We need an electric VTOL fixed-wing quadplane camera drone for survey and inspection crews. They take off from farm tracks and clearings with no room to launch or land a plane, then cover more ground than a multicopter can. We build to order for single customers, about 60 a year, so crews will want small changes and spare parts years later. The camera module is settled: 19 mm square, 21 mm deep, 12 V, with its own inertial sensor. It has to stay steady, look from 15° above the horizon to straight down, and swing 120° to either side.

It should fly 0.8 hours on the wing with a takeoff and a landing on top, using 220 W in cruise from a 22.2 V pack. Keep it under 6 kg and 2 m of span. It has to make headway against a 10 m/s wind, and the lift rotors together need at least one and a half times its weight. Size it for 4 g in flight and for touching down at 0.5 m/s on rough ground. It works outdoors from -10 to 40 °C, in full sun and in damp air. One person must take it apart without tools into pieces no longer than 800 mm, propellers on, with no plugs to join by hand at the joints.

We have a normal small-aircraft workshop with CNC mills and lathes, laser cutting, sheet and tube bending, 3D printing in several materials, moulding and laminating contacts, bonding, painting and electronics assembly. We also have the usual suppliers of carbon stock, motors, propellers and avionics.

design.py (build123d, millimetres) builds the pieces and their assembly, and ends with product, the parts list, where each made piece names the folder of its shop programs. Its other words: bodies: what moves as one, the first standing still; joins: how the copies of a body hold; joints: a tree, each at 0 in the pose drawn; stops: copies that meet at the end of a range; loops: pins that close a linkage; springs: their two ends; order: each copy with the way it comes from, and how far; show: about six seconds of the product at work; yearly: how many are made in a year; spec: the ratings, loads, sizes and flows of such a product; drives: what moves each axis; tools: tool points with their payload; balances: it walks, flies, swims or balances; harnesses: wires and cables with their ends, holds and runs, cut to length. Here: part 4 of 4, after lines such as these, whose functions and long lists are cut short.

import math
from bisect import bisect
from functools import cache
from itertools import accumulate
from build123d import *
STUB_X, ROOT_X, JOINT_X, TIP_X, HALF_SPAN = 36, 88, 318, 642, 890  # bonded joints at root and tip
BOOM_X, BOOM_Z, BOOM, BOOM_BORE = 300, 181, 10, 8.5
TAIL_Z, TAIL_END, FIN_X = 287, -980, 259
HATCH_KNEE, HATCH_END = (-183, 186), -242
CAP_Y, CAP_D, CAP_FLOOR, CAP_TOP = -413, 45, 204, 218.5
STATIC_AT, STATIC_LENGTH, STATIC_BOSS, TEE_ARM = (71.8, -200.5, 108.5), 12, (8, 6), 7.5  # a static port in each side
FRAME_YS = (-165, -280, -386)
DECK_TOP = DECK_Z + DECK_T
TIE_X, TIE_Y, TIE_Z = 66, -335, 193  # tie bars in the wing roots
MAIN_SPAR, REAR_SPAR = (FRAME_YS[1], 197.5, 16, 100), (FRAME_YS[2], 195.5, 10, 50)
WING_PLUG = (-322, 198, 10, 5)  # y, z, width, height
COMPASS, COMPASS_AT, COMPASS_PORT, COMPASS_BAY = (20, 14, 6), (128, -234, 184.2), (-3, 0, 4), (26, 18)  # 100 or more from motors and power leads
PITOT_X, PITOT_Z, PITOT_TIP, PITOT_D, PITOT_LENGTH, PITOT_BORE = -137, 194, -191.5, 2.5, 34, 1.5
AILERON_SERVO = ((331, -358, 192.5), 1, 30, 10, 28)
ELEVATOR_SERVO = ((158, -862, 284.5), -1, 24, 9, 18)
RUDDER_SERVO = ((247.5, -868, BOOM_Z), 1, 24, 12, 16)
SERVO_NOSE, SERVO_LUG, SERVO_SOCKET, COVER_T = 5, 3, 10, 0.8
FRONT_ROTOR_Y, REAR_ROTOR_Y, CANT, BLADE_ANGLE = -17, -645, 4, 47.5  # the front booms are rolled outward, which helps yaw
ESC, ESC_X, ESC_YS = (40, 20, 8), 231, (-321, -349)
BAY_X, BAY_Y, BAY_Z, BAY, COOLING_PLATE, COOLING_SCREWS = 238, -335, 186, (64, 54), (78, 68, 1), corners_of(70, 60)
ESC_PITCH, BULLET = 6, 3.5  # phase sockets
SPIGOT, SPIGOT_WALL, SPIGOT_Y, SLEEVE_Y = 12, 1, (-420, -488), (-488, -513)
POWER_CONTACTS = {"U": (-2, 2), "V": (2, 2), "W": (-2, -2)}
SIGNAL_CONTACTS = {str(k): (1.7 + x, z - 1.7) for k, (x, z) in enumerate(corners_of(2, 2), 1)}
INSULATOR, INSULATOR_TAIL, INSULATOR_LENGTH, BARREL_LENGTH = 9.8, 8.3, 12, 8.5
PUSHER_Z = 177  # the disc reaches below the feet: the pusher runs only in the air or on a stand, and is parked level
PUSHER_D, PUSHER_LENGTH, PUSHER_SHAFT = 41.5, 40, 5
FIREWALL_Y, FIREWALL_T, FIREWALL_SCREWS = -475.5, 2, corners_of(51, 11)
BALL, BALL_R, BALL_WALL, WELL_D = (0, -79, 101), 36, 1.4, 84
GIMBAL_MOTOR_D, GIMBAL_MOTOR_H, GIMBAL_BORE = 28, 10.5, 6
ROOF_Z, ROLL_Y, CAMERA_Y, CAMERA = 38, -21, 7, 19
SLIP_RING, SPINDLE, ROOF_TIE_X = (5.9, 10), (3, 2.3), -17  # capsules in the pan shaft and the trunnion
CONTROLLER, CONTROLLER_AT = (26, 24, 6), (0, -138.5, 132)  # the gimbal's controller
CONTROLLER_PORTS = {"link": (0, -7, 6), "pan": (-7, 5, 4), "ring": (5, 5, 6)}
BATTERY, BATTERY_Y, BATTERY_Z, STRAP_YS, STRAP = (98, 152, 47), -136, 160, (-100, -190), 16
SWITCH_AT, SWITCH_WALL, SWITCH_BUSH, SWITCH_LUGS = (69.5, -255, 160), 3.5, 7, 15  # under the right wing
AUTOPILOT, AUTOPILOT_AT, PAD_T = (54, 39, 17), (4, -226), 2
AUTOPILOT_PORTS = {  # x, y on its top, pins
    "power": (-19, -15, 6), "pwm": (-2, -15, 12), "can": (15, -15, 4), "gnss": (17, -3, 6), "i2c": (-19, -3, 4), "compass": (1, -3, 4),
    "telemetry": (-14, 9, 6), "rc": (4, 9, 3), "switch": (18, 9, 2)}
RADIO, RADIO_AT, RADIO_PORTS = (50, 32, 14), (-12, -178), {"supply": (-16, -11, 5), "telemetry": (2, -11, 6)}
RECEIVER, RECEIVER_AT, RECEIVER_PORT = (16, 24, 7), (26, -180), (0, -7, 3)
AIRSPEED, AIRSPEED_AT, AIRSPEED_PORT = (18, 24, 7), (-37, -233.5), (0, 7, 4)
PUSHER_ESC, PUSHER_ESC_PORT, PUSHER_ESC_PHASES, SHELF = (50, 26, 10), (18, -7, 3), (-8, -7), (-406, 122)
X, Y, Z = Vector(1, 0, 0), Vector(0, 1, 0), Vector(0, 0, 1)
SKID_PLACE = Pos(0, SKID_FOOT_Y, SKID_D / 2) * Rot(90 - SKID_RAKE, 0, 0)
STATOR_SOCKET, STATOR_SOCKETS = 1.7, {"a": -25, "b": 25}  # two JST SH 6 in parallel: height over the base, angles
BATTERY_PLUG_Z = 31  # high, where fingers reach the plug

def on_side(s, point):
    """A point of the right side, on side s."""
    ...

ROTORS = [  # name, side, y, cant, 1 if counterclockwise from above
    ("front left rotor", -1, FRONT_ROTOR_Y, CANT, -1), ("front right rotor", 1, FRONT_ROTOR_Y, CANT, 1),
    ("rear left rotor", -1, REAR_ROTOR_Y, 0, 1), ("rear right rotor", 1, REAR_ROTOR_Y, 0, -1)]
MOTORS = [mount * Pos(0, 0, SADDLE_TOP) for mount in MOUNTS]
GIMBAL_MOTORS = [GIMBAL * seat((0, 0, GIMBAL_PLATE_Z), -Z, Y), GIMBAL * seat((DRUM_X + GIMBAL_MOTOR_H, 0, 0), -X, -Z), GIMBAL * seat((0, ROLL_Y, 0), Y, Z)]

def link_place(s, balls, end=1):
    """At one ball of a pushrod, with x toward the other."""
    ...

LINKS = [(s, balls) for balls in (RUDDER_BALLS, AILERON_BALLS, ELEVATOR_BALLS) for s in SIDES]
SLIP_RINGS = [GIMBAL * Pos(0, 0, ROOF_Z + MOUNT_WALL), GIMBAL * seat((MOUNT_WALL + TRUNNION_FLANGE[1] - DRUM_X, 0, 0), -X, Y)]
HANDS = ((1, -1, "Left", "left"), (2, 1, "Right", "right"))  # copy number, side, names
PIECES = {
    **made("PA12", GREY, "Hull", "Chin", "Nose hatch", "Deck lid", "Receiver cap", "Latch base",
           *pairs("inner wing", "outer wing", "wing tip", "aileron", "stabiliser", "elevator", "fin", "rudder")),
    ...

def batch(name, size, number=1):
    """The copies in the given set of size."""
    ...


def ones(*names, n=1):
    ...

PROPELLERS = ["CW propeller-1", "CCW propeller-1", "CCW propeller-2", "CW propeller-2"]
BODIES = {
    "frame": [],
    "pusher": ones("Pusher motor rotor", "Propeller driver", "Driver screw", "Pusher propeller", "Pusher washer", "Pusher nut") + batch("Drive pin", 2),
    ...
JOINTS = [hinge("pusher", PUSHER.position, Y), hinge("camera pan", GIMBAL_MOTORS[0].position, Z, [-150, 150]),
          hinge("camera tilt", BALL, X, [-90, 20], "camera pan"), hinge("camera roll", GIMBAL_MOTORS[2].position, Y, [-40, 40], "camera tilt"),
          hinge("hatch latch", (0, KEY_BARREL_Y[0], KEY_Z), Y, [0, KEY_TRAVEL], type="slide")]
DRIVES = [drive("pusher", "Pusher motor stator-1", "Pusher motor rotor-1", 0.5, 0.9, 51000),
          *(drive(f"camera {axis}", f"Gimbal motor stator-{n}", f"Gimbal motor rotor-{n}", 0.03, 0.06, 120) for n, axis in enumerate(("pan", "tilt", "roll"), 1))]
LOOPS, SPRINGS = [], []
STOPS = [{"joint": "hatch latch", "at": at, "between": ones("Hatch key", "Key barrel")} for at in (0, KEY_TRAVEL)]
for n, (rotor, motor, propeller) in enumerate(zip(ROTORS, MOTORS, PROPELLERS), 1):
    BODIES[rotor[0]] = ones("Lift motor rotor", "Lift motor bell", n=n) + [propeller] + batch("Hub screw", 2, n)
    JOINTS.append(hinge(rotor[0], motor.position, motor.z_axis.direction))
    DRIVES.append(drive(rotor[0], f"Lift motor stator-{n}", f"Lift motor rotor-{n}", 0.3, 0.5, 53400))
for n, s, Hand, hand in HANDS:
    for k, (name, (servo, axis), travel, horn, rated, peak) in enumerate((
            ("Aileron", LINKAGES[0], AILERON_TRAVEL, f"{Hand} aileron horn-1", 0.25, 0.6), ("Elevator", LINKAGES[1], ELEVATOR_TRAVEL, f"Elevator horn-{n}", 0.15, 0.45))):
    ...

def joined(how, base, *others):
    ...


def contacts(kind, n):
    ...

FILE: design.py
JOINS = [
    *joined("glue", "Hull-1", *ones("Chin", "Main joiner", "Rear joiner", "Left inner wing", "Right inner wing"), *batch("Static port", 2)),
    *joined("glue", "Chin-1", "Key barrel-1"),
    *joined("glue", "Deck lid-1", "Receiver cap-1"), *joined("glue", "Pitot holder-1", "Left inner wing-1", "Pitot tube-1"),
    *joined("glue", "Left stabiliser-1", "Right stabiliser-1"),
    *joined("glue", "Idle cheek-1", "Bearing housing-1"),  # the bearing slides in it: the tilt motor locates the drum
    *joined("glue", "Trunnion-1", "Drum lid-1", "Tilt bearing inner-1"), *joined("glue", "Camera drum-1", "Camera window-1"),
    # Silicone, which leaves the slip rings' spindles free of side load
    *joined("glue", "Gimbal motor rotor-1", "Slip ring-1"), *joined("glue", "Gimbal plate-1", "Slip ring spindle-1"),
    *joined("glue", "Trunnion-1", "Slip ring-2"), *joined("glue", "Idle cheek-1", "Slip ring spindle-2"),
    # Knurled inserts are melted in
    *joined("press", "Hull-1", *batch("Lid insert", 2), *batch("Leg insert", 6), *batch("Deck insert", 6), *batch("Firewall insert", 4), *batch("Tray insert", 2, 2)),
    *joined("press", "Chin-1", *batch("Damper insert", 4), *batch("Tray insert", 2)),
    *joined("press", "Gimbal plate-1", "Pan stop-1"), *joined("press", "Gimbal roof-1", "Pan post-1"),  # clinched
    *joined("tie", "Battery tray-1", *batch("Strap", 2)), *joined("tie", "Battery-1", *batch("Strap", 2)),  # closed by hook and loop
    # Adhesive tape, which peels off for service
    *joined("glue", "Hull-1", "Pusher controller-1", "Gimbal controller-1"), *joined("glue", "Compass cover-1", "Compass-1", "Right inner wing-1"),
    *joined("glue", "Deck lid-1", "Satellite receiver-1"), *joined("glue", "Battery tray-1", *batch("Grip pad", 2)),
    *joined("glue", "Avionics deck-1", *ones("Autopilot pad", "Video radio", "Control receiver", "Airspeed sensor", "Hose tee")), *joined("glue", "Autopilot pad-1", "Autopilot-1"),
    *joined("glue", "Idle cheek-1", "Side cap-1"), *joined("glue", "Drive cheek-1", "Side cap-2"),
    # Threadlocker, which all hexagon socket screws into metal get
    *joined("glue", "Propeller driver-1", "Driver screw-1", *batch("Drive pin", 2)),
]
for n in range(1, len(ROTORS) + 1):  # threadlocker
    JOINS += [*joined("glue", f"Lift motor base-{n}", *batch("Motor screw", 4, n)), *joined("glue", f"Lift motor bell-{n}", *batch("Hub screw", 2, n))]
for n, s, Hand, hand in HANDS:
    JOINS += [
        *joined("glue", f"{Hand} inner wing-1", "Main joiner-1", "Rear joiner-1", *ones("Front boom", "Boom spigot", "Wing socket", n=n)),
        *joined("glue", f"{Hand} outer wing-1", f"{Hand} wing tip-1", *ones("Main spar", "Rear spar", "Latch base", "Wing plug", n=n)),
        *joined("glue", f"Latch base-{n}", f"Latch pin-{n}"),
        *joined("glue", f"{Hand} wing tip-1", *ones("Main spar", "Rear spar", n=n)),
        *joined("glue", f"{Hand} aileron-1", f"{Hand} aileron horn-1"),
        *joined("glue", f"{Hand} stabiliser-1", "Tail spar-1", f"{Hand} fin-1"),
        *joined("glue", f"{Hand} fin-1", "Tail spar-1", *ones("Fin spar", "Rear boom", n=n)),
        *joined("glue", f"{Hand} elevator-1", f"Elevator horn-{n}"), *joined("glue", f"{Hand} rudder-1", f"Rudder horn-{n}"),
        *joined("glue", f"Boom socket-{n}", *contacts("socket", n)), *joined("glue", f"Boom plug-{n}", *contacts("pin", n)),
        *joined("glue", f"Motor saddle-{n}", f"Front boom-{n}", f"Saddle pin-{n}"), *joined("glue", f"Motor saddle-{n + 2}", f"Rear boom-{n}", f"Saddle pin-{n + 2}"),
        *joined("glue", f"Rear boom-{n}", f"Boom sleeve-{n}"),
        *joined("glue", f"Boom coupler-{n}", f"Boom sleeve-{n}", *batch("Rocker pin", 2, n)),
        *joined("clamp", f"Boom spigot-{n}", f"Boom coupler-{n}"),
        # Silicone, or a drop at each bearing, which lets go for service
        *joined("glue", f"Rear boom-{n}", f"Boom plug-{n}"), *joined("glue", f"Boom spigot-{n}", f"Boom socket-{n}"),
        *joined("glue", f"{Hand} outer wing-1", f"Aileron hinge rod-{n}"), *joined("glue", f"{Hand} fin-1", f"Rudder hinge rod-{n}"),
        *joined("glue", "Elevator hinge rod-1", f"{Hand} stabiliser-1", f"{Hand} fin-1"),
        # Knurled inserts are melted in
        *joined("press", f"{Hand} inner wing-1", *batch("Spar insert", 2, n)), *joined("press", f"{Hand} outer wing-1", *batch("Spar insert", 2, n + 2)),
        # Adhesive tape, thermal under the controllers
        *joined("glue", f"Cooling plate-{n}", f"Lift controller-{n}", f"Lift controller-{n + 2}"),
        *joined("glue", f"{Hand} outer wing-1", f"Aileron servo cover-{n}"), *joined("glue", f"{Hand} stabiliser-1", f"Elevator servo cover-{n}"),
    ]


def put(copies, way=None, travel=20, **more):
    return {"put": [copies] if isinstance(copies, str) else copies, **({"from": list(way), "travel": travel} if way is not None else {}), **more}


def group(name, *steps):
    return {"group": name, "steps": list(steps)}


def lift_drive_steps(n):
    up = MOTORS[n - 1].z_axis.direction
    return [put(f"Motor saddle-{n}", up), put(f"Saddle pin-{n}", MOTORS[n - 1].x_axis.direction, 25),
            put(ones("Lift motor base", "Lift motor stator", "Lift motor rotor", "Lift motor bell", n=n) + batch("Lift motor bearing", 2, n), up),
            put(batch("Motor screw", 4, n), -up)]


def servo_steps(name, n, screws):
    return [put(ones(f"{name} servo", f"{name} servo arm", n=n), -Z), put(batch("Servo screw", 2, screws), -Z), put(f"{name} servo cover-{n}", -Z)]


def link_group(name, link):
    """A pushrod, with its ball links screwed on to length."""
    s, balls = LINKS[link - 1]
    return group(f"link {link}", put(f"{name} pushrod-{1 + (s > 0)}"),
                 *(put(ones("Ball link", "Link ball", n=k), -link_place(s, balls, end).x_axis.direction) for k, end in ((2 * link - 1, 1), (2 * link, -1))))


def pushrod_steps(name, link, out):
    return [link_group(name, link), put(f"@link {link}", -out), put(batch("Link screw", 2, link - 1), -out), put(batch("Link nut", 2, link - 1), out)]


ORDER = [
    put("Hull-1"),
    put(batch("Lid insert", 2) + batch("Deck insert", 6) + batch("Tray insert", 2, 2), Z, 130), put(batch("Leg insert", 4), -Z), put(batch("Firewall insert", 4), -Y),
    put("Chin-1", Y), put(batch("Damper insert", 4) + batch("Tray insert", 2), Z, 40), put("Gimbal controller-1", Z, 40),
    put("Front leg-1", -Z), put(batch("Leg screw", 4), -Z), put("Rear leg-1", -SKID_PLACE.y_axis.direction, 50),
    *(put(copy, X * s, 25) for n, s, *_ in HANDS for copy in (f"Leg insert-{n + 4}", f"Rear leg screw-{n}", f"Static port-{n}")),
    group("camera", put(ones("Gimbal motor stator", "Gimbal motor rotor", n=3)), put("Camera cradle-1", Y), put(batch("Rotor screw", 3, 3), Y, 40),
          put("Camera-1", Y), put("Camera screw-1", -Z), put("Camera screw-2", Z)),
    group("drum lid", put("Drum lid-1"), put("Trunnion-1", X), put(ones("Slip ring", "Slip ring spindle", n=2), X)),
    group("roof", put("Gimbal roof-1"), put("Pan post-1", -Z), put(ones("Gimbal motor stator", "Gimbal motor rotor"), Z), put(batch("Rotor screw", 3), -Z),
          put(ones("Slip ring", "Slip ring spindle"), -Z)),
    group("idle cheek", put("Idle cheek-1"), put("Bearing housing-1", X)), group("plate", put("Gimbal plate-1"), put("Pan stop-1", Z)),
    group("gimbal", put("Drive cheek-1"), put(ones("Gimbal motor stator", "Gimbal motor rotor", n=2), -X), put(batch("Stator screw", 3, 2), X),
          put("Camera drum-1", -X), put(batch("Rotor screw", 3, 2), -X, 50), put("@camera", -X, 45), put(batch("Stator screw", 3, 3), -Y),
          put("Camera window-1", Y), put("@drum lid", -X), put(batch("Drum screw", 3), -X), put(ones("Tilt bearing outer", "Tilt bearing inner"), -X),
          put("@idle cheek", -X), put("@roof", Z), put(batch("Cheek screw", 4), Z), put("Side cap-1", -X), put("Side cap-2", X),
          put("@plate", Z), put(batch("Stator screw", 3), Z)),
    put(batch("Damper", 4), Z, 40), put("@gimbal", Z, 110), put(batch("Damper screw", 4), Z),
    group("pusher drive", put("Firewall-1"), put(ones("Pusher motor base", "Pusher motor stator", "Pusher motor rotor") + batch("Pusher motor bearing", 2), Y),
          put(batch("Firewall screw", 4, 2), -Y), put("Propeller driver-1", -Y), put("Driver screw-1", X), put(batch("Drive pin", 2), -Y)),
    put("Pusher controller-1", Z, 110), put("@pusher drive", -Y, 60), put(batch("Firewall screw", 4), -Y),
    group("power board", put("Power board-1")),  # the battery lead is soldered from below, on the bench
    group("avionics", put("Avionics deck-1"), put(batch("Board spacer", 8), Z), put(batch("Board nut", 8), -Z), put("Avionics board-1", Z), put("@power board", Z),
          put(batch("Board screw", 8), Z), put(ones("Autopilot pad", "Video radio", "Control receiver", "Airspeed sensor", "Hose tee"), Z), put("Autopilot-1", Z)),
    put("@avionics", path=[[0, 0, 60], [0, 160, 0], [0, 0, 70]]), put(batch("Deck screw", 6), Z, 130),
    put("Arming button-1", path=[[-35, 0, 0], [0, 0, 70]]), put("Button nut-1", X),
    put(ones("Main joiner", "Rear joiner"), X, 420),
]
TAIL_STEPS = [put("Tail spar-1")]
for n, s, Hand, hand in HANDS:
    out = X * s
    ORDER += [
        put(f"{Hand} inner wing-1", out, 240), put(batch("Spar insert", 2, n), Z), put(batch("Spar screw", 2, n), Z),
        put(f"Front boom-{n}", Y, 80), put(f"Boom spigot-{n}", -Y, 60), put(f"Wing socket-{n}", out), *lift_drive_steps(n),
        group(f"{hand} controllers", put(f"Cooling plate-{n}"), put([f"Lift controller-{n}", f"Lift controller-{n + 2}"], Z)),
        group(f"{hand} boom socket", put(f"Boom socket-{n}"), put(contacts("socket", n), Y)),
        put(f"@{hand} boom socket", -Y), put(f"@{hand} controllers", -Z), put(batch("Plate screw", 4, n), -Z),
        group(f"{hand} rudder", put(f"{Hand} rudder-1"), put(f"Rudder horn-{n}", -out)), link_group("Rudder", n),
        group(f"{hand} rudder servo", put(ones("Rudder servo", "Rudder servo arm", n=n)), put(f"@link {n}", -out), put(f"Link screw-{n}", -out), put(f"Link nut-{n}", out)),
        # Fin and boom are wired on the bench, through the open servo pocket. The pins go on their leads before these are threaded, and stand out of the boom for the plug
        group(f"{hand} boom plug", put(f"Boom plug-{n}"), put(contacts("pin", n), -Y)),
        group(f"{hand} fin", put(f"{Hand} fin-1"), put(f"Fin spar-{n}", -out), put(f"@{hand} rudder", -Y, 60), put(f"Rudder hinge rod-{n}", -Z, 160),
              put(f"Rear boom-{n}", Y, 60), *lift_drive_steps(n + 2), put(f"@{hand} boom plug", Y),
              put(f"@{hand} rudder servo", -out), put(batch("Servo screw", 2, n + 4), -out), put(f"Horn screw-{n}", -out)),
        group(f"{hand} elevator", put(f"{Hand} elevator-1"), put(f"Elevator horn-{n}", -Z)),
    ]
    TAIL_STEPS += [  # the bonds of fins and sleeves cure with both couplers on the wing's spigots, which sets their spacing and lines up the plugs
        put(f"{Hand} stabiliser-1", out, 270), put(f"@{hand} elevator", -Y, 50), put(f"@{hand} fin", out, 30),
        *servo_steps("Elevator", n, n + 2), *pushrod_steps("Elevator", n + 4, out),
        put(f"Boom sleeve-{n}", Y, 35), put(f"Boom coupler-{n}", Y, 40), put(f"Sleeve screw-{2 * n - 1}", -X), put(f"Sleeve screw-{2 * n}", X),
    ]
ORDER += [group("tail", *TAIL_STEPS, put("Elevator hinge rod-1", X, 540)), put("@tail", -Y, 40),
          group("pitot", put("Pitot holder-1"), put("Pitot tube-1", Y, 40)), put("@pitot", Y, 30),
          group("compass", put("Compass cover-1"), put("Compass-1", Z)), put("@compass", -Z)]
for n, s, Hand, hand in HANDS:
    out = X * s
    ORDER += [
        put(f"Rocker spring-{n}", Z), put(f"Coupler rocker-{n}", path=[[0, 0.4, 0.6], [0, 0, 20]]), put(batch("Rocker pin", 2, n), out),
        put(f"Pinch screw-{n}", -out, 30), put(f"Pinch washer-{n}", out), put(f"Pinch nut-{n}", out),
        group(f"{hand} aileron", put(f"{Hand} aileron-1"), put(f"{Hand} aileron horn-1", -out)),
        group(f"{hand} outer wing", put(f"{Hand} outer wing-1"), put(ones("Main spar", "Rear spar", n=n), -out, 370), put(batch("Spar insert", 2, n + 2), Z),
              put(batch("Spar screw", 2, n + 2), Z), put(f"{Hand} wing tip-1", out, 40),
              put(f"@{hand} aileron", -Y, 60), put(f"Aileron hinge rod-{n}", -out, 330), put(f"Wing plug-{n}", -out), *servo_steps("Aileron", n, n), *pushrod_steps("Aileron", n + 2, out)),
        group(f"{hand} wing latch", put(f"Latch base-{n}"), put(f"Rocker spring-{n + 2}", Z), put(f"Wing latch-{n}", Z), put(f"Latch pin-{n}", Y, 25)),
        put(f"@{hand} outer wing", out, 110), put(f"@{hand} wing latch", Z),
    ]
ORDER += [
    group("tray", put("Battery tray-1"), put(batch("Grip pad", 2), Z)),
    put("@tray", Z, 90), put(batch("Tray screw", 4), Z, 40),
    group("lid", put("Deck lid-1"), put("Satellite receiver-1", Z), put("Receiver cap-1", Z)),
    put("@lid", path=[[0, 3, 0], [0, 0, 30]]), put(batch("Lid screw", 2), Z),
    *(step for n, (motor, propeller) in enumerate(zip(MOTORS, PROPELLERS), 1) for step in (put(propeller, motor.z_axis.direction), put(batch("Hub screw", 2, n), motor.z_axis.direction))),
    put("Pusher propeller-1", -Y), put("Pusher washer-1", -Y), put("Pusher nut-1", -Y),
    put("Battery-1", Z, 70), put(batch("Strap", 2), in_place="tied"),  # only now, with hands off the propellers
    put("Nose hatch-1", turn={"at": [0, HATCH_END, 217], "axis": list(X), "angle": 4}, path=[[0, 5, 0], [0, 0, 70]]), put(ones("Key barrel", "Hatch key"), Y, 35),
]


# ---------------------------------------------------------------- wiring
# Rails
#   22.2 V: battery, XT90, AWG8, shunts; 40 A in hover, 44 A in a slow vertical climb, 10 A in cruise, 75 A in transition, 130 A for seconds. Pulling the XT90 cuts all drives
#   VIN, 6.3 A fuse: avionics board, whose four converters have a fuse each: 5 V 1 A (autopilot, sensors), 12 V 1 A (gimbal and radio, fused apart),
#   and 6 V 3 A for the three servos of each side, which take 1.5 A steadily and 3 A at their peak
# Lift motors: a 25 A fuse each, and a 40 A controller in the wing; XT60, AWG14 and PWM by the wing harness, phases on bullets and inside the booms
# Pusher: 40 A fuse, 60 A controller in the pod, limited to 38 A (0.9 N m, 7600 rpm standing, 830 W); XT60, AWG12 and PWM in, MR60 and index sensor to the motor
# Servos: PWM and 6 V by the wing harness, through the wing and boom connectors, to a plug at each servo
# Gimbal: its controller takes commands on the autopilot's CAN, and closes the loop over a CAN of its own, terminated in pan motor and camera.
#   12 V, CAN and video pass pan and tilt through slip rings, and each motor from socket to socket
# Satellite receiver, compass, airspeed sensor, radios, arming button: a lead each to the autopilot, whose outputs the button cuts

def wing_nets(h):
    return f"{h}_FRONT", "GND", f"{h}_REAR", "GND", f"{h}_AILERON", f"+6V_{h}", "GND", f"{h}_ELEVATOR", f"{h}_RUDDER", f"+6V_{h}", "GND"


CHANNELS = ("FRONT", "REAR", "AILERON", "ELEVATOR", "RUDDER")
PWM_NETS = (*(f"L_{c}" for c in CHANNELS), "PUSHER", "GND", *(f"R_{c}" for c in CHANNELS[::-1]))
LINK_NETS = ("VIN", "VIN", "GND", "GND", "CURRENT", "VOLTAGE")
POWER_NETS = ("+5V", "+5V", "CURRENT", "VOLTAGE", "GND", "GND")  # the autopilot's ports follow the Pixhawk connector standard
CAN_NETS = (None, "CAN_H", "CAN_L", "GND")
GIMBAL_NETS = ("+12V_GIMBAL", "GND", "CAN_L", "CAN_H", "VIDEO", "GND")
RADIO_NETS = ("+12V_RADIO", "GND", None, "VIDEO", "GND")
SERIAL_NETS = ("+5V", "TX", "RX", "CTS", "RTS", "GND")
PHASES = (("U", "blue"), ("V", "yellow"), ("W", "orange"))
VOLTS, LIFT_AMPS, PHASE_AMPS, PUSHER_AMPS, AVIONICS_AMPS, SERVO_AMPS = 22.2, 10.5, 14, 22, 2, 0.5  # in a steady climb
TRANSITION_AMPS = (9, 37)  # each lift drive and the pusher, for some ten seconds


def header(board_name, ref, **more):
    return {"board": f"{board_name} board-1", "ref": ref, **more}


def end(copy, by, at, out, row=X, **more):
    return {"on": copy, "by": by, "at": list(at), "out": list(out), "row": list(row), **more}


def hold(at, along, **more):
    return {"at": list(at), "along": list(along), **more}


def port(copy, origin, socket):
    x, y, pins = socket
    return end(copy, f"JST GH {pins}", Vector(origin) + Vector(x, y), Z, keyed="labelled, and cut to length")


def autopilot(name):
    return port("Autopilot-1", (*AUTOPILOT_AT, DECK_TOP + PAD_T + AUTOPILOT[2]), AUTOPILOT_PORTS[name])


def radio(name):
    return port("Video radio-1", (*RADIO_AT, DECK_TOP + RADIO[2]), RADIO_PORTS[name])


def wires(nets, start, finish, size, amps=0.2, pins=None):
    """From the given pins of start, or its first ones, to the first pins of finish."""
    def colour(net):
        return "black" if net == "GND" else "red" if "+" in net or net.startswith(("VIN", "VBAT")) else "white"
    return [[net, f"{start}.{pins[k] if pins else k + 1}", f"{finish}.{k + 1}", f"{size} {colour(net)}", 0.02 if colour(net) == "white" else amps]
            for k, net in enumerate(nets) if net]


def phases(start, finish, size="AWG14 PTFE", amps=PHASE_AMPS, pins="UVW"):
    return [[phase, f"{start}.{phase}", f"{finish}.{pin}", f"{size} {colour}", amps] for (phase, colour), pin in zip(PHASES, pins)]


def run(*via, side=1, **more):
    return {"via": [list(on_side(side, v)) if isinstance(v, tuple) else v for v in via], **more}


def harness(name, after, ends, runs, cores, holds=None, **more):
    return {"name": name, "after": after, "ends": ends, "holds": holds or {}, "runs": runs, "wires": cores, **more}


def jumper(name, start, finish, nets, *via, after="Autopilot-1", size="AWG28", amps=0.2, holds=None, **more):
    return harness(name, after, {"a": start, "b": finish}, [run("a", *via, "b", **more)], wires(nets, "a", "b", size, amps), holds)


def hose(name, after, start, finish, *via, holds=None):
    return harness(name, after, {"a": start, "b": finish}, [run("a", *via, "b")], [], holds, cables=[{"kind": "silicone hose 4x2", "d": 4, "from": "a", "to": "b"}])


def tee(way):
    return end("Hose tee-1", "fitting", Vector(AIRSPEED_AT[0], *STATIC_AT[1:]) + way * TEE_ARM, way, Z)


def motor_leads(n, way):
    """They leave the base through the saddle's slot, toward the wing."""
    place = Plane(MOTORS[n - 1])
    pins = {phase: list(place.from_local_coords((x, y * way, 0))) for phase, x, y in (("U", -1.25, 5), ("V", 0, 8), ("W", 1.25, 5))}
    return end(f"Lift motor base-{n}", "lead", place.from_local_coords((0, 6 * way, 0)), (Y * way - place.z_dir).normalized(), place.x_dir, pins=pins)


def boom_contacts(kind, n, s, pins):
    """An end on each of the given contacts of a boom's socket or plug, and their runs to the breakout behind it."""
    out, places = Y if kind == "socket" else -Y, POWER_CONTACTS | SIGNAL_CONTACTS
    ends = {pin: end(copy, "solder", Vector(s * BOOM_X + x, SPIGOT_Y[1], BOOM_Z + z) + out * BARREL_LENGTH, out)
            for copy, (pin, (x, z)) in zip(contacts(kind, n), places.items()) if pin in pins}
    return ends, [run(pin, 19, list(Vector(at["at"]) + out * 6), "fan", dressed=True) for pin, at in ends.items()]


def on_contacts(cores):
    return [[net, *(f"{at[5:]}.1" if at.startswith("boom.") else at for at in (start, finish)), *more] for net, start, finish, *more in cores]


def servo_plug(shell, s, at, out, row, **more):
    """One half of the pair in a servo's lead, given for the right side."""
    return end(shell, "PicoBlade 3", on_side(s, at), on_side(s, out), row, **more)


def gimbal_socket(n, which, **more):
    place = Plane(GIMBAL_MOTORS[n - 1] * Rot(0, 0, STATOR_SOCKETS[which]))
    return end(f"Gimbal motor stator-{n}", "JST SH 6", place.from_local_coords((-GIMBAL_MOTOR_D / 2, 0, STATOR_SOCKET)), -place.x_dir, place.y_dir, keyed="alike in use", **more)


def ring_leads(n, spindle=False):
    place = Plane(SLIP_RINGS[n - 1])
    if spindle:
        return end(f"Slip ring spindle-{n}", "lead", place.origin + place.z_dir * (SLIP_RING[1] + SPINDLE[1]), place.z_dir, place.x_dir, pitch=0.4)
    return end(f"Slip ring-{n}", "lead", place.origin, -place.z_dir, place.x_dir, pitch=0.4)


def gimbal_controller(name):
    return port("Gimbal controller-1", Vector(CONTROLLER_AT) + Z * CONTROLLER[2], CONTROLLER_PORTS[name])


def in_ball(x, y, z):
    return x, BALL[1] + y, BALL[2] + z


PUSHER_ESC_TOP = Vector(0, *SHELF) + Z * PUSHER_ESC[2]
AILERON_PLUG = (352, -304, 190)  # it lies on the skin, and is drawn out with the servo
FINE = {"size": "AWG30 flex", "amps": 0.5, "cover": "twisted"}
HARNESSES = [
    harness("Battery lead", "Power board-1",
            {"board": header("Power", "J1"), "pack": end("Battery-1", "XT90", (0, BATTERY_Y - BATTERY[1] / 2, BATTERY_Z + BATTERY_PLUG_Z), -Y, after="Battery-1")},
            [run("board", 160, (0, -322, 165), (0, -285, 166), (0, -255, 185), "pack")],  # slack enough to draw the plug; its pin 1 is minus
            wires(("GND", "BAT+"), "board", "pack", "AWG8 silicone", 4 * LIFT_AMPS + AVIONICS_AMPS, (2, 1))),
    jumper("Board link", header("Power", "J7"), header("Avionics", "J1"), LINK_NETS, 70, (16, -316, 138), (-8, -311, 139), size="AWG22", amps=AVIONICS_AMPS / 2),
    jumper("Autopilot supply", header("Avionics", "J2"), autopilot("power"), POWER_NETS, 45, (-15, -247, 140), size="AWG26", amps=0.5),
    jumper("PWM lead", header("Avionics", "J3"), autopilot("pwm"), PWM_NETS, 50, (2, -247, 142)),
    jumper("CAN lead", header("Avionics", "J4"), autopilot("can"), CAN_NETS, 45, (19, -247, 140)),
    jumper("Radio supply", header("Avionics", "J9"), radio("supply"), RADIO_NETS, 110, (-28, -250, 142), (-28, -205, 146), size="AWG26", amps=0.5),
    jumper("Telemetry lead", autopilot("telemetry"), radio("telemetry"), (None, *SERIAL_NETS[1:]), 50, (-10, -204, 140)),
    jumper("Receiver lead", autopilot("rc"), port("Control receiver-1", (*RECEIVER_AT, DECK_TOP + RECEIVER[2]), RECEIVER_PORT), ("+5V", "SBUS", "GND"), 60, (16, -204, 138)),
    jumper("Airspeed lead", autopilot("i2c"), port("Airspeed sensor-1", (*AIRSPEED_AT, DECK_TOP + AIRSPEED[2]), AIRSPEED_PORT), ("+5V", "SCL", "SDA", "GND"), 45, (-25, -230, 138)),
    jumper("Satellite lead", autopilot("gnss"), end("Satellite receiver-1", "JST GH 6", (0, CAP_Y + 8, CAP_FLOOR), -Z), (*SERIAL_NETS[:3], None, None, "GND"),
           95, (22, -245, 175), "spar", 145, (18, -340, 176), (2, -395, 181), after="Main joiner-1", holds={"spar": hold((22, MAIN_SPAR[0], 188), -Y, by="tape", on="Main joiner-1")}),
    jumper("Compass lead", autopilot("compass"), port("Compass-1", Vector(COMPASS_AT) + Z * (COVER_T + COMPASS[2]), COMPASS_PORT), ("+5V", "SCL", "SDA", "GND"),
           105, (10, -236, 152), (48, -268, 156), "frame", 155, (60, -262, 192), (88, -250, 199), (140, -250, 200), (135, -232, 203), after="Right inner wing-1",
           holds={"frame": hold((55, FRAME_YS[1] + 1.8, 174), Z, by="tape", on="Hull-1")}),
    jumper("Arming lead", autopilot("switch"), end("Arming button-1", "solder", Vector(SWITCH_AT) - X * SWITCH_LUGS, -X, Y, pitch=4), ("ARM", "GND"),
           70, (28, -240, 156), after="Button nut-1"),
    harness("Aerial", "@avionics", {"radio": end("Video radio-1", "U.FL", (RADIO_AT[0] - 18, RADIO_AT[1] + 4, DECK_TOP + RADIO[2]), Z, Y, exit=[-1, 0, 0]),
                                    "tip": {"by": "open", "at": [-69.5, -185, 182], "out": [0, 0, -1]}},
            [run("radio", 65, (-58, -180, 124), "dab", 33, "tip")], [], {"dab": hold((-70.5, -185, 150), Z, by="glue", on="Hull-1")},
            cables=[{"kind": "coax 1.13 with sleeve dipole", "d": 1.13, "from": "radio", "to": "tip"}]),
    hose("Pitot hose", "@pitot", end("Pitot tube-1", "fitting", (PITOT_X, PITOT_TIP - PITOT_LENGTH, PITOT_Z), -Y),
         end("Airspeed sensor-1", "fitting", (AIRSPEED_AT[0], AIRSPEED_AT[1] - 5, DECK_TOP + AIRSPEED[2] + 5), Z),
         120, (-118, -252, 198), (-88, -250, 199), (-60, -262, 192), "frame", 77, (-40, -252, 146),
         holds={"frame": hold((-55, FRAME_YS[1] + 2.8, 170), -Z, by="tape", on="Hull-1")}),
    hose("Static hose", "Autopilot-1", tee(-Y), end("Airspeed sensor-1", "fitting", (AIRSPEED_AT[0], AIRSPEED_AT[1] + AIRSPEED[1] / 2 + 5, STATIC_AT[2]), Y), 8.5),
    *(hose(f"{Hand} static hose", "@avionics", tee(X * s), end(f"Static port-{n}", "fitting", on_side(s, Vector(STATIC_AT) - X * STATIC_LENGTH), X * -s, Z), length)
      for (n, s, Hand, _), length in zip(HANDS, (15.3, 95))),
    harness("Pusher supply", "@avionics", {"power": header("Power", "J6"), "signal": header("Avionics", "J7"),
                                           "esc": end("Pusher controller-1", "lead", PUSHER_ESC_TOP + Y * 9, Z)},
            [run("power", 70, (0, -383, 162), "esc"), run("signal", 125, (20, -345, 150), (12, -390, 155), "esc", cover="twisted")],
            wires(("GND", "VBAT6"), "power", "esc", "AWG12 silicone", PUSHER_AMPS) + wires((None, None, "PUSHER", "GND"), "signal", "esc", "AWG26", 0.02, (0, 0, 1, 2))),
    harness("Pusher phases", "@pusher drive", {"motor": end("Pusher motor base-1", "lead", (0, FIREWALL_Y + 4.5, PUSHER_Z - PUSHER_D / 2), (0, 0.5, -0.87)),
                                               "esc": end("Pusher controller-1", "MR60", PUSHER_ESC_TOP + PUSHER_ESC_PHASES, Z)},
            [run("motor", 40, "keel", 80, (-8, -434, 148), (-8, -424, 164), "esc")], phases("motor", "esc", "AWG12 PTFE", PUSHER_AMPS, "123"),
            {"keel": hold((0, -448, 128.5), (0, 0.8, -0.6), by="tape", on="Hull-1")}),

    jumper("Index lead", end("Pusher motor base-1", "lead", (8.5, FIREWALL_Y + 4.5, PUSHER_Z - 19), (0.35, 0.5, -0.79)),
           port("Pusher controller-1", PUSHER_ESC_TOP, PUSHER_ESC_PORT), ("+5V", "INDEX", "GND"),
           80, (15, -452, 150), (18, -422, 149), after="@pusher drive"),
    jumper("Gimbal lead", header("Avionics", "J8", keyed="labelled, and cut to length"), gimbal_controller("link"), GIMBAL_NETS,
           60, (38, -243, 132), "deck", 115, (40, -185, 122), (10, -157, 149), after="@avionics", size="AWG26", amps=0.6, cover="twisted",
           holds={"deck": hold((42, -222, DECK_TOP + 2), Y, by="tape", on="Avionics deck-1")}),
    jumper("Pan motor lead", gimbal_controller("pan"), gimbal_socket(1, "b"), GIMBAL_NETS[:4], 50, in_ball(-6, -42, 49), after="@gimbal", **FINE),
    jumper("Pan ring lead", gimbal_controller("ring") | {"fitted_in_place": True}, ring_leads(1, True), GIMBAL_NETS,
           70, in_ball(3, -43, 53), in_ball(0, -28, 56.8), in_ball(0, -6, 56.8), after="@gimbal", **FINE),
    jumper("Tilt motor lead", ring_leads(1), gimbal_socket(2, "a"), GIMBAL_NETS,
           54, in_ball(-1, -4, 34.5), in_ball(4, -13, 35.5), in_ball(15, -11, 35.5), in_ball(26, -9, 28), after="@idle cheek", dressed=True, **FINE),
    jumper("Tilt ring lead", gimbal_socket(2, "b", fitted_in_place=True), ring_leads(2, True), GIMBAL_NETS,
           63, in_ball(26, 9, 28), in_ball(14, 11, 35.5), in_ball(-4, 11, 35.5), in_ball(-12, 3, 35.5), "roof", 44, in_ball(-28, 0, 29), in_ball(-29.5, 0, 6),
           after="@idle cheek", holds={"roof": hold(in_ball(ROOF_TIE_X, 0, ROOF_Z - 1.4), -X, tie="Gimbal roof-1")}, dressed=True, **FINE),
    jumper("Roll motor lead", ring_leads(2), gimbal_socket(3, "b"), GIMBAL_NETS,
           41, in_ball(-13, -2, -6), in_ball(-13.5, -7, -19), in_ball(-10, -15, -23.5), after="@camera", dressed=True, **FINE),
    jumper("Camera lead", gimbal_socket(3, "a"), end("Camera-1", "JST SH 6", in_ball(0, CAMERA_Y, 0), -Y), GIMBAL_NETS,
           60, in_ball(10, -15, -23.5), in_ball(13.5, -7, -19), in_ball(13, -3, -4), in_ball(5, -3, 0), after="Camera-1", **FINE),
]
for n, s, Hand, hand in HANDS:
    nets, out, esc_z = wing_nets(Hand[0]), X * s, BAY_Z + ESC[2] / 2 + 1
    front_in, rear_in = (end(f"Lift controller-{k}", "lead", (s * (ESC_X - ESC[0] / 2), y, esc_z), -out, Y) for k, y in zip((n, n + 2), ESC_YS))
    front_out, rear_out = (end(f"Lift controller-{k}", "bullet", (s * (ESC_X + ESC[0] / 2), y, esc_z), out, Y, pitch=ESC_PITCH) for k, y in zip((n, n + 2), ESC_YS))
    in_wing = f"{Hand} outer wing-1"
    (sockets, to_sockets), (power_pins, to_power), (signal_pins, to_signal) = (
        boom_contacts(kind, n, s, pins) for kind, pins in (("socket", POWER_CONTACTS | SIGNAL_CONTACTS), ("pin", POWER_CONTACTS), ("pin", SIGNAL_CONTACTS)))
    rudder, elevator = (end(f"{name} servo-{n}", "PicoBlade 3", on_side(s, Vector(servo[0]) + (servo[4], servo[1] * SERVO_SOCKET, 0)), out, Y, keyed="cut to length")
                        for name, servo in (("Rudder", RUDDER_SERVO), ("Elevator", ELEVATOR_SERVO)))
    HARNESSES += [
        harness(f"{Hand} wing", f"@{hand} boom socket",
                {"front": header("Power", f"J{2 * n}", keyed="alike in use"), "rear": header("Power", f"J{2 * n + 1}", keyed="alike in use"),
                 "signal": header("Avionics", f"J{4 + n}", keyed="cut to length", fitted_in_place=True), "front esc": front_in, "rear esc": rear_in, "phases": rear_out,
                 "wing": end(f"Wing socket-{n}", "lead", (s * (JOINT_X - 9), *WING_PLUG[:2]), -out, Y, pitch=2.5),
                 **sockets},
                [run("front", 90, (36, -337, 180), "root", side=s), run("rear", 90, (36, -346, 180), "root", side=s), run("signal", 110, (37, -318, 175), "root", side=s),
                 run("root", 102, "bay", cover="ties"), run("bay", 52, "front esc"), run("bay", 52, "rear esc"), run("bay", 100, (215, BAY_Y, 201), "tap", side=s),
                 run("tap", 50, "wing"), run("tap", 85, (292, -350, 193), "keel", side=s), run("phases", 95, (285, -340, 192), (306, -350, 190), "keel", side=s), run("keel", 68, "fan", cover="braid", dressed=True), *to_sockets],
                [*(wire for k, name in enumerate(("front", "rear"), 2 * n) for wire in wires(("GND", f"VBAT{k}"), name, f"{name} esc", "AWG14 silicone", LIFT_AMPS)),
                 *wires((None, None, *nets[:2]), "signal", "front esc", "AWG26", 0.02, (0, 0, 1, 2)), *wires((None, None, *nets[2:4]), "signal", "rear esc", "AWG26", 0.02),
                 *wires(nets[4:7], "signal", "wing", "AWG24 PTFE", SERVO_AMPS, (5, 6, 7)),
                 *on_contacts(wires(nets[7:], "signal", "boom", "AWG24 PTFE", 2 * SERVO_AMPS, (8, 9, 10, 11)) + phases("phases", "boom"))],
                {"root": hold((s * TIE_X, TIE_Y, TIE_Z + 5.2), out, tie="Hull-1"), "bay": hold((s * 165, BAY_Y, 197), out), "tap": hold((s * 262, BAY_Y, 200), out),
                 "keel": hold((s * BOOM_X, -392, BOOM_Z), -Y), "fan": hold((s * BOOM_X, -460, BOOM_Z), -Y)}),
        harness(f"{Hand} front phases", f"Lift motor base-{n}", {"motor": motor_leads(n, -1), "esc": front_out},
                [run("motor", 347, (BOOM_X, -32, BOOM_Z), (BOOM_X, -295, BOOM_Z), (303, -325, 182), (288, -332, 190), "esc", side=s, cover="braid", dressed=True)], phases("motor", "esc")),
        harness(f"{Hand} rear phases", f"@{hand} boom plug", {**power_pins, "motor": motor_leads(n + 2, 1)},
                [*to_power, run("fan", 127, (BOOM_X, REAR_ROTOR_Y + 14, BOOM_Z + 1.2), "motor", side=s, cover="braid", dressed=True)], on_contacts(phases("boom", "motor")),
                {"fan": hold((s * BOOM_X, -516, BOOM_Z + 1.2), -Y)}),
        harness(f"{Hand} tail lead", f"@{hand} boom plug",
                {**signal_pins, "rudder": rudder, "elevator": elevator, "fork": {"by": "splice", "at": [s * 284, -896, BOOM_Z], "along": list(-out)}},
                [*to_signal, run("fan", 404, (BOOM_X, -882, 178.3), "fork", side=s, cover="twisted"),
                 run("fork", 100, (272, -880, 178), (286, -860, 178), (282, -840, BOOM_Z), "rudder", side=s, cover="twisted"),
                 run("fork", 250, (261, -886, 194), (FIN_X, -873, 235), (258, -873, 285), (243, -873, 286), (225, -888, 286), (212, -858, 286), (195, -872, 286),
                     "elevator", side=s, cover="twisted")],
                on_contacts([*wires(nets[9:], "boom", "fork", "AWG24 PTFE", 2 * SERVO_AMPS, (3, 4)),
                 *(wire for k, servo in enumerate(("elevator", "rudder"), 1) for wire in
                   wires([nets[6 + k]], "boom", servo, "AWG26 PTFE", pins=[k]) + wires((None, *nets[9:]), "fork", servo, "AWG26 PTFE", SERVO_AMPS, (0, 1, 2)))]),
                {"fan": hold((s * BOOM_X, -516, 178.3), -Y)}),
        jumper(f"{Hand} aileron lead", end(f"Wing plug-{n}", "solder", (s * (JOINT_X + 4), *WING_PLUG[:2]), out, Y, pitch=2.5), servo_plug(in_wing, s, AILERON_PLUG, -X, Y), nets[4:7],
               55, (s * 338, -322, 202), (s * 334, -306, 196), after=f"Aileron hinge rod-{n}", size="AWG26", amps=SERVO_AMPS),
        jumper(f"{Hand} aileron servo", servo_plug(in_wing, s, AILERON_PLUG, X, Y, mates=f"{Hand} aileron lead.b"),
               end(f"Aileron servo-{n}", "lead", on_side(s, Vector(AILERON_SERVO[0]) + (23, AILERON_SERVO[2] - SERVO_NOSE, 2)), Y), nets[4:7],
               70, (s * 374, -308, 192), (s * 364, -320, 196), after=f"Wing plug-{n}", size="AWG26", amps=SERVO_AMPS),
    ]


# ---------------------------------------------------------------- product

def flight(lift, cruise, roll, pitch, yaw, pan, tilt, lean, seconds):
    move = {rotor[0]: 360 * lift * rotor[4] for rotor in ROTORS} | {"pusher": 360 * cruise, "camera pan": pan, "camera tilt": tilt, "camera roll": lean}
    for _, s, _, hand in HANDS:
        move |= {f"{hand} aileron servo": s * roll, f"{hand} elevator servo": pitch, f"{hand} rudder servo": s * yaw}
    return {"move": move, "seconds": seconds, "steady": True}


product = {
    "name": "VTOL fixed-wing quadplane drone",
    "yearly": 60,
    "pieces": PIECES,
    "bodies": BODIES,
    "joins": JOINS,
    "joints": JOINTS,
    "loops": LOOPS,
    "stops": STOPS,
    "springs": SPRINGS,
    "drives": DRIVES,
    "tools": [{"on": "Camera-1", "at": [0, BALL[1] + CAMERA_Y + 20, BALL[2]], "payload_kg": 0}],  # the camera is the payload
    "balances": True,
    "harnesses": HARNESSES,
    "order": ORDER,
    "show": [flight(3, 0, 20, 0, 20, 70, -30, 15, 1.5), flight(6, 2, -20, 25, -20, -80, -60, -25, 2),
             flight(8, 5, 10, -25, 10, 0, -90, 0, 1.5), flight(8, 8, 0, 0, 0, 0, 0, 0, 1.5)],
    "spec": {"grams": 5400, "size": [2 * HALF_SPAN, None, 296], "volts": VOLTS, "watts": 220, "run_hours": 0.8, "use": "outdoor",  # mass and cruise power are estimates
             "loads": [*({"on": f"Lift motor base-{n}", "newtons": 26, "way": list(Z)} for n in (2, 4)),  # peak thrust
                       {"on": "Pusher motor base-1", "newtons": 40, "way": list(Y)},
                       {"on": "Main spar-2", "newtons": 60, "way": list(Z), "at": [560, *MAIN_SPAR[:2]]}]},  # an outer wing's lift at 4 g
}
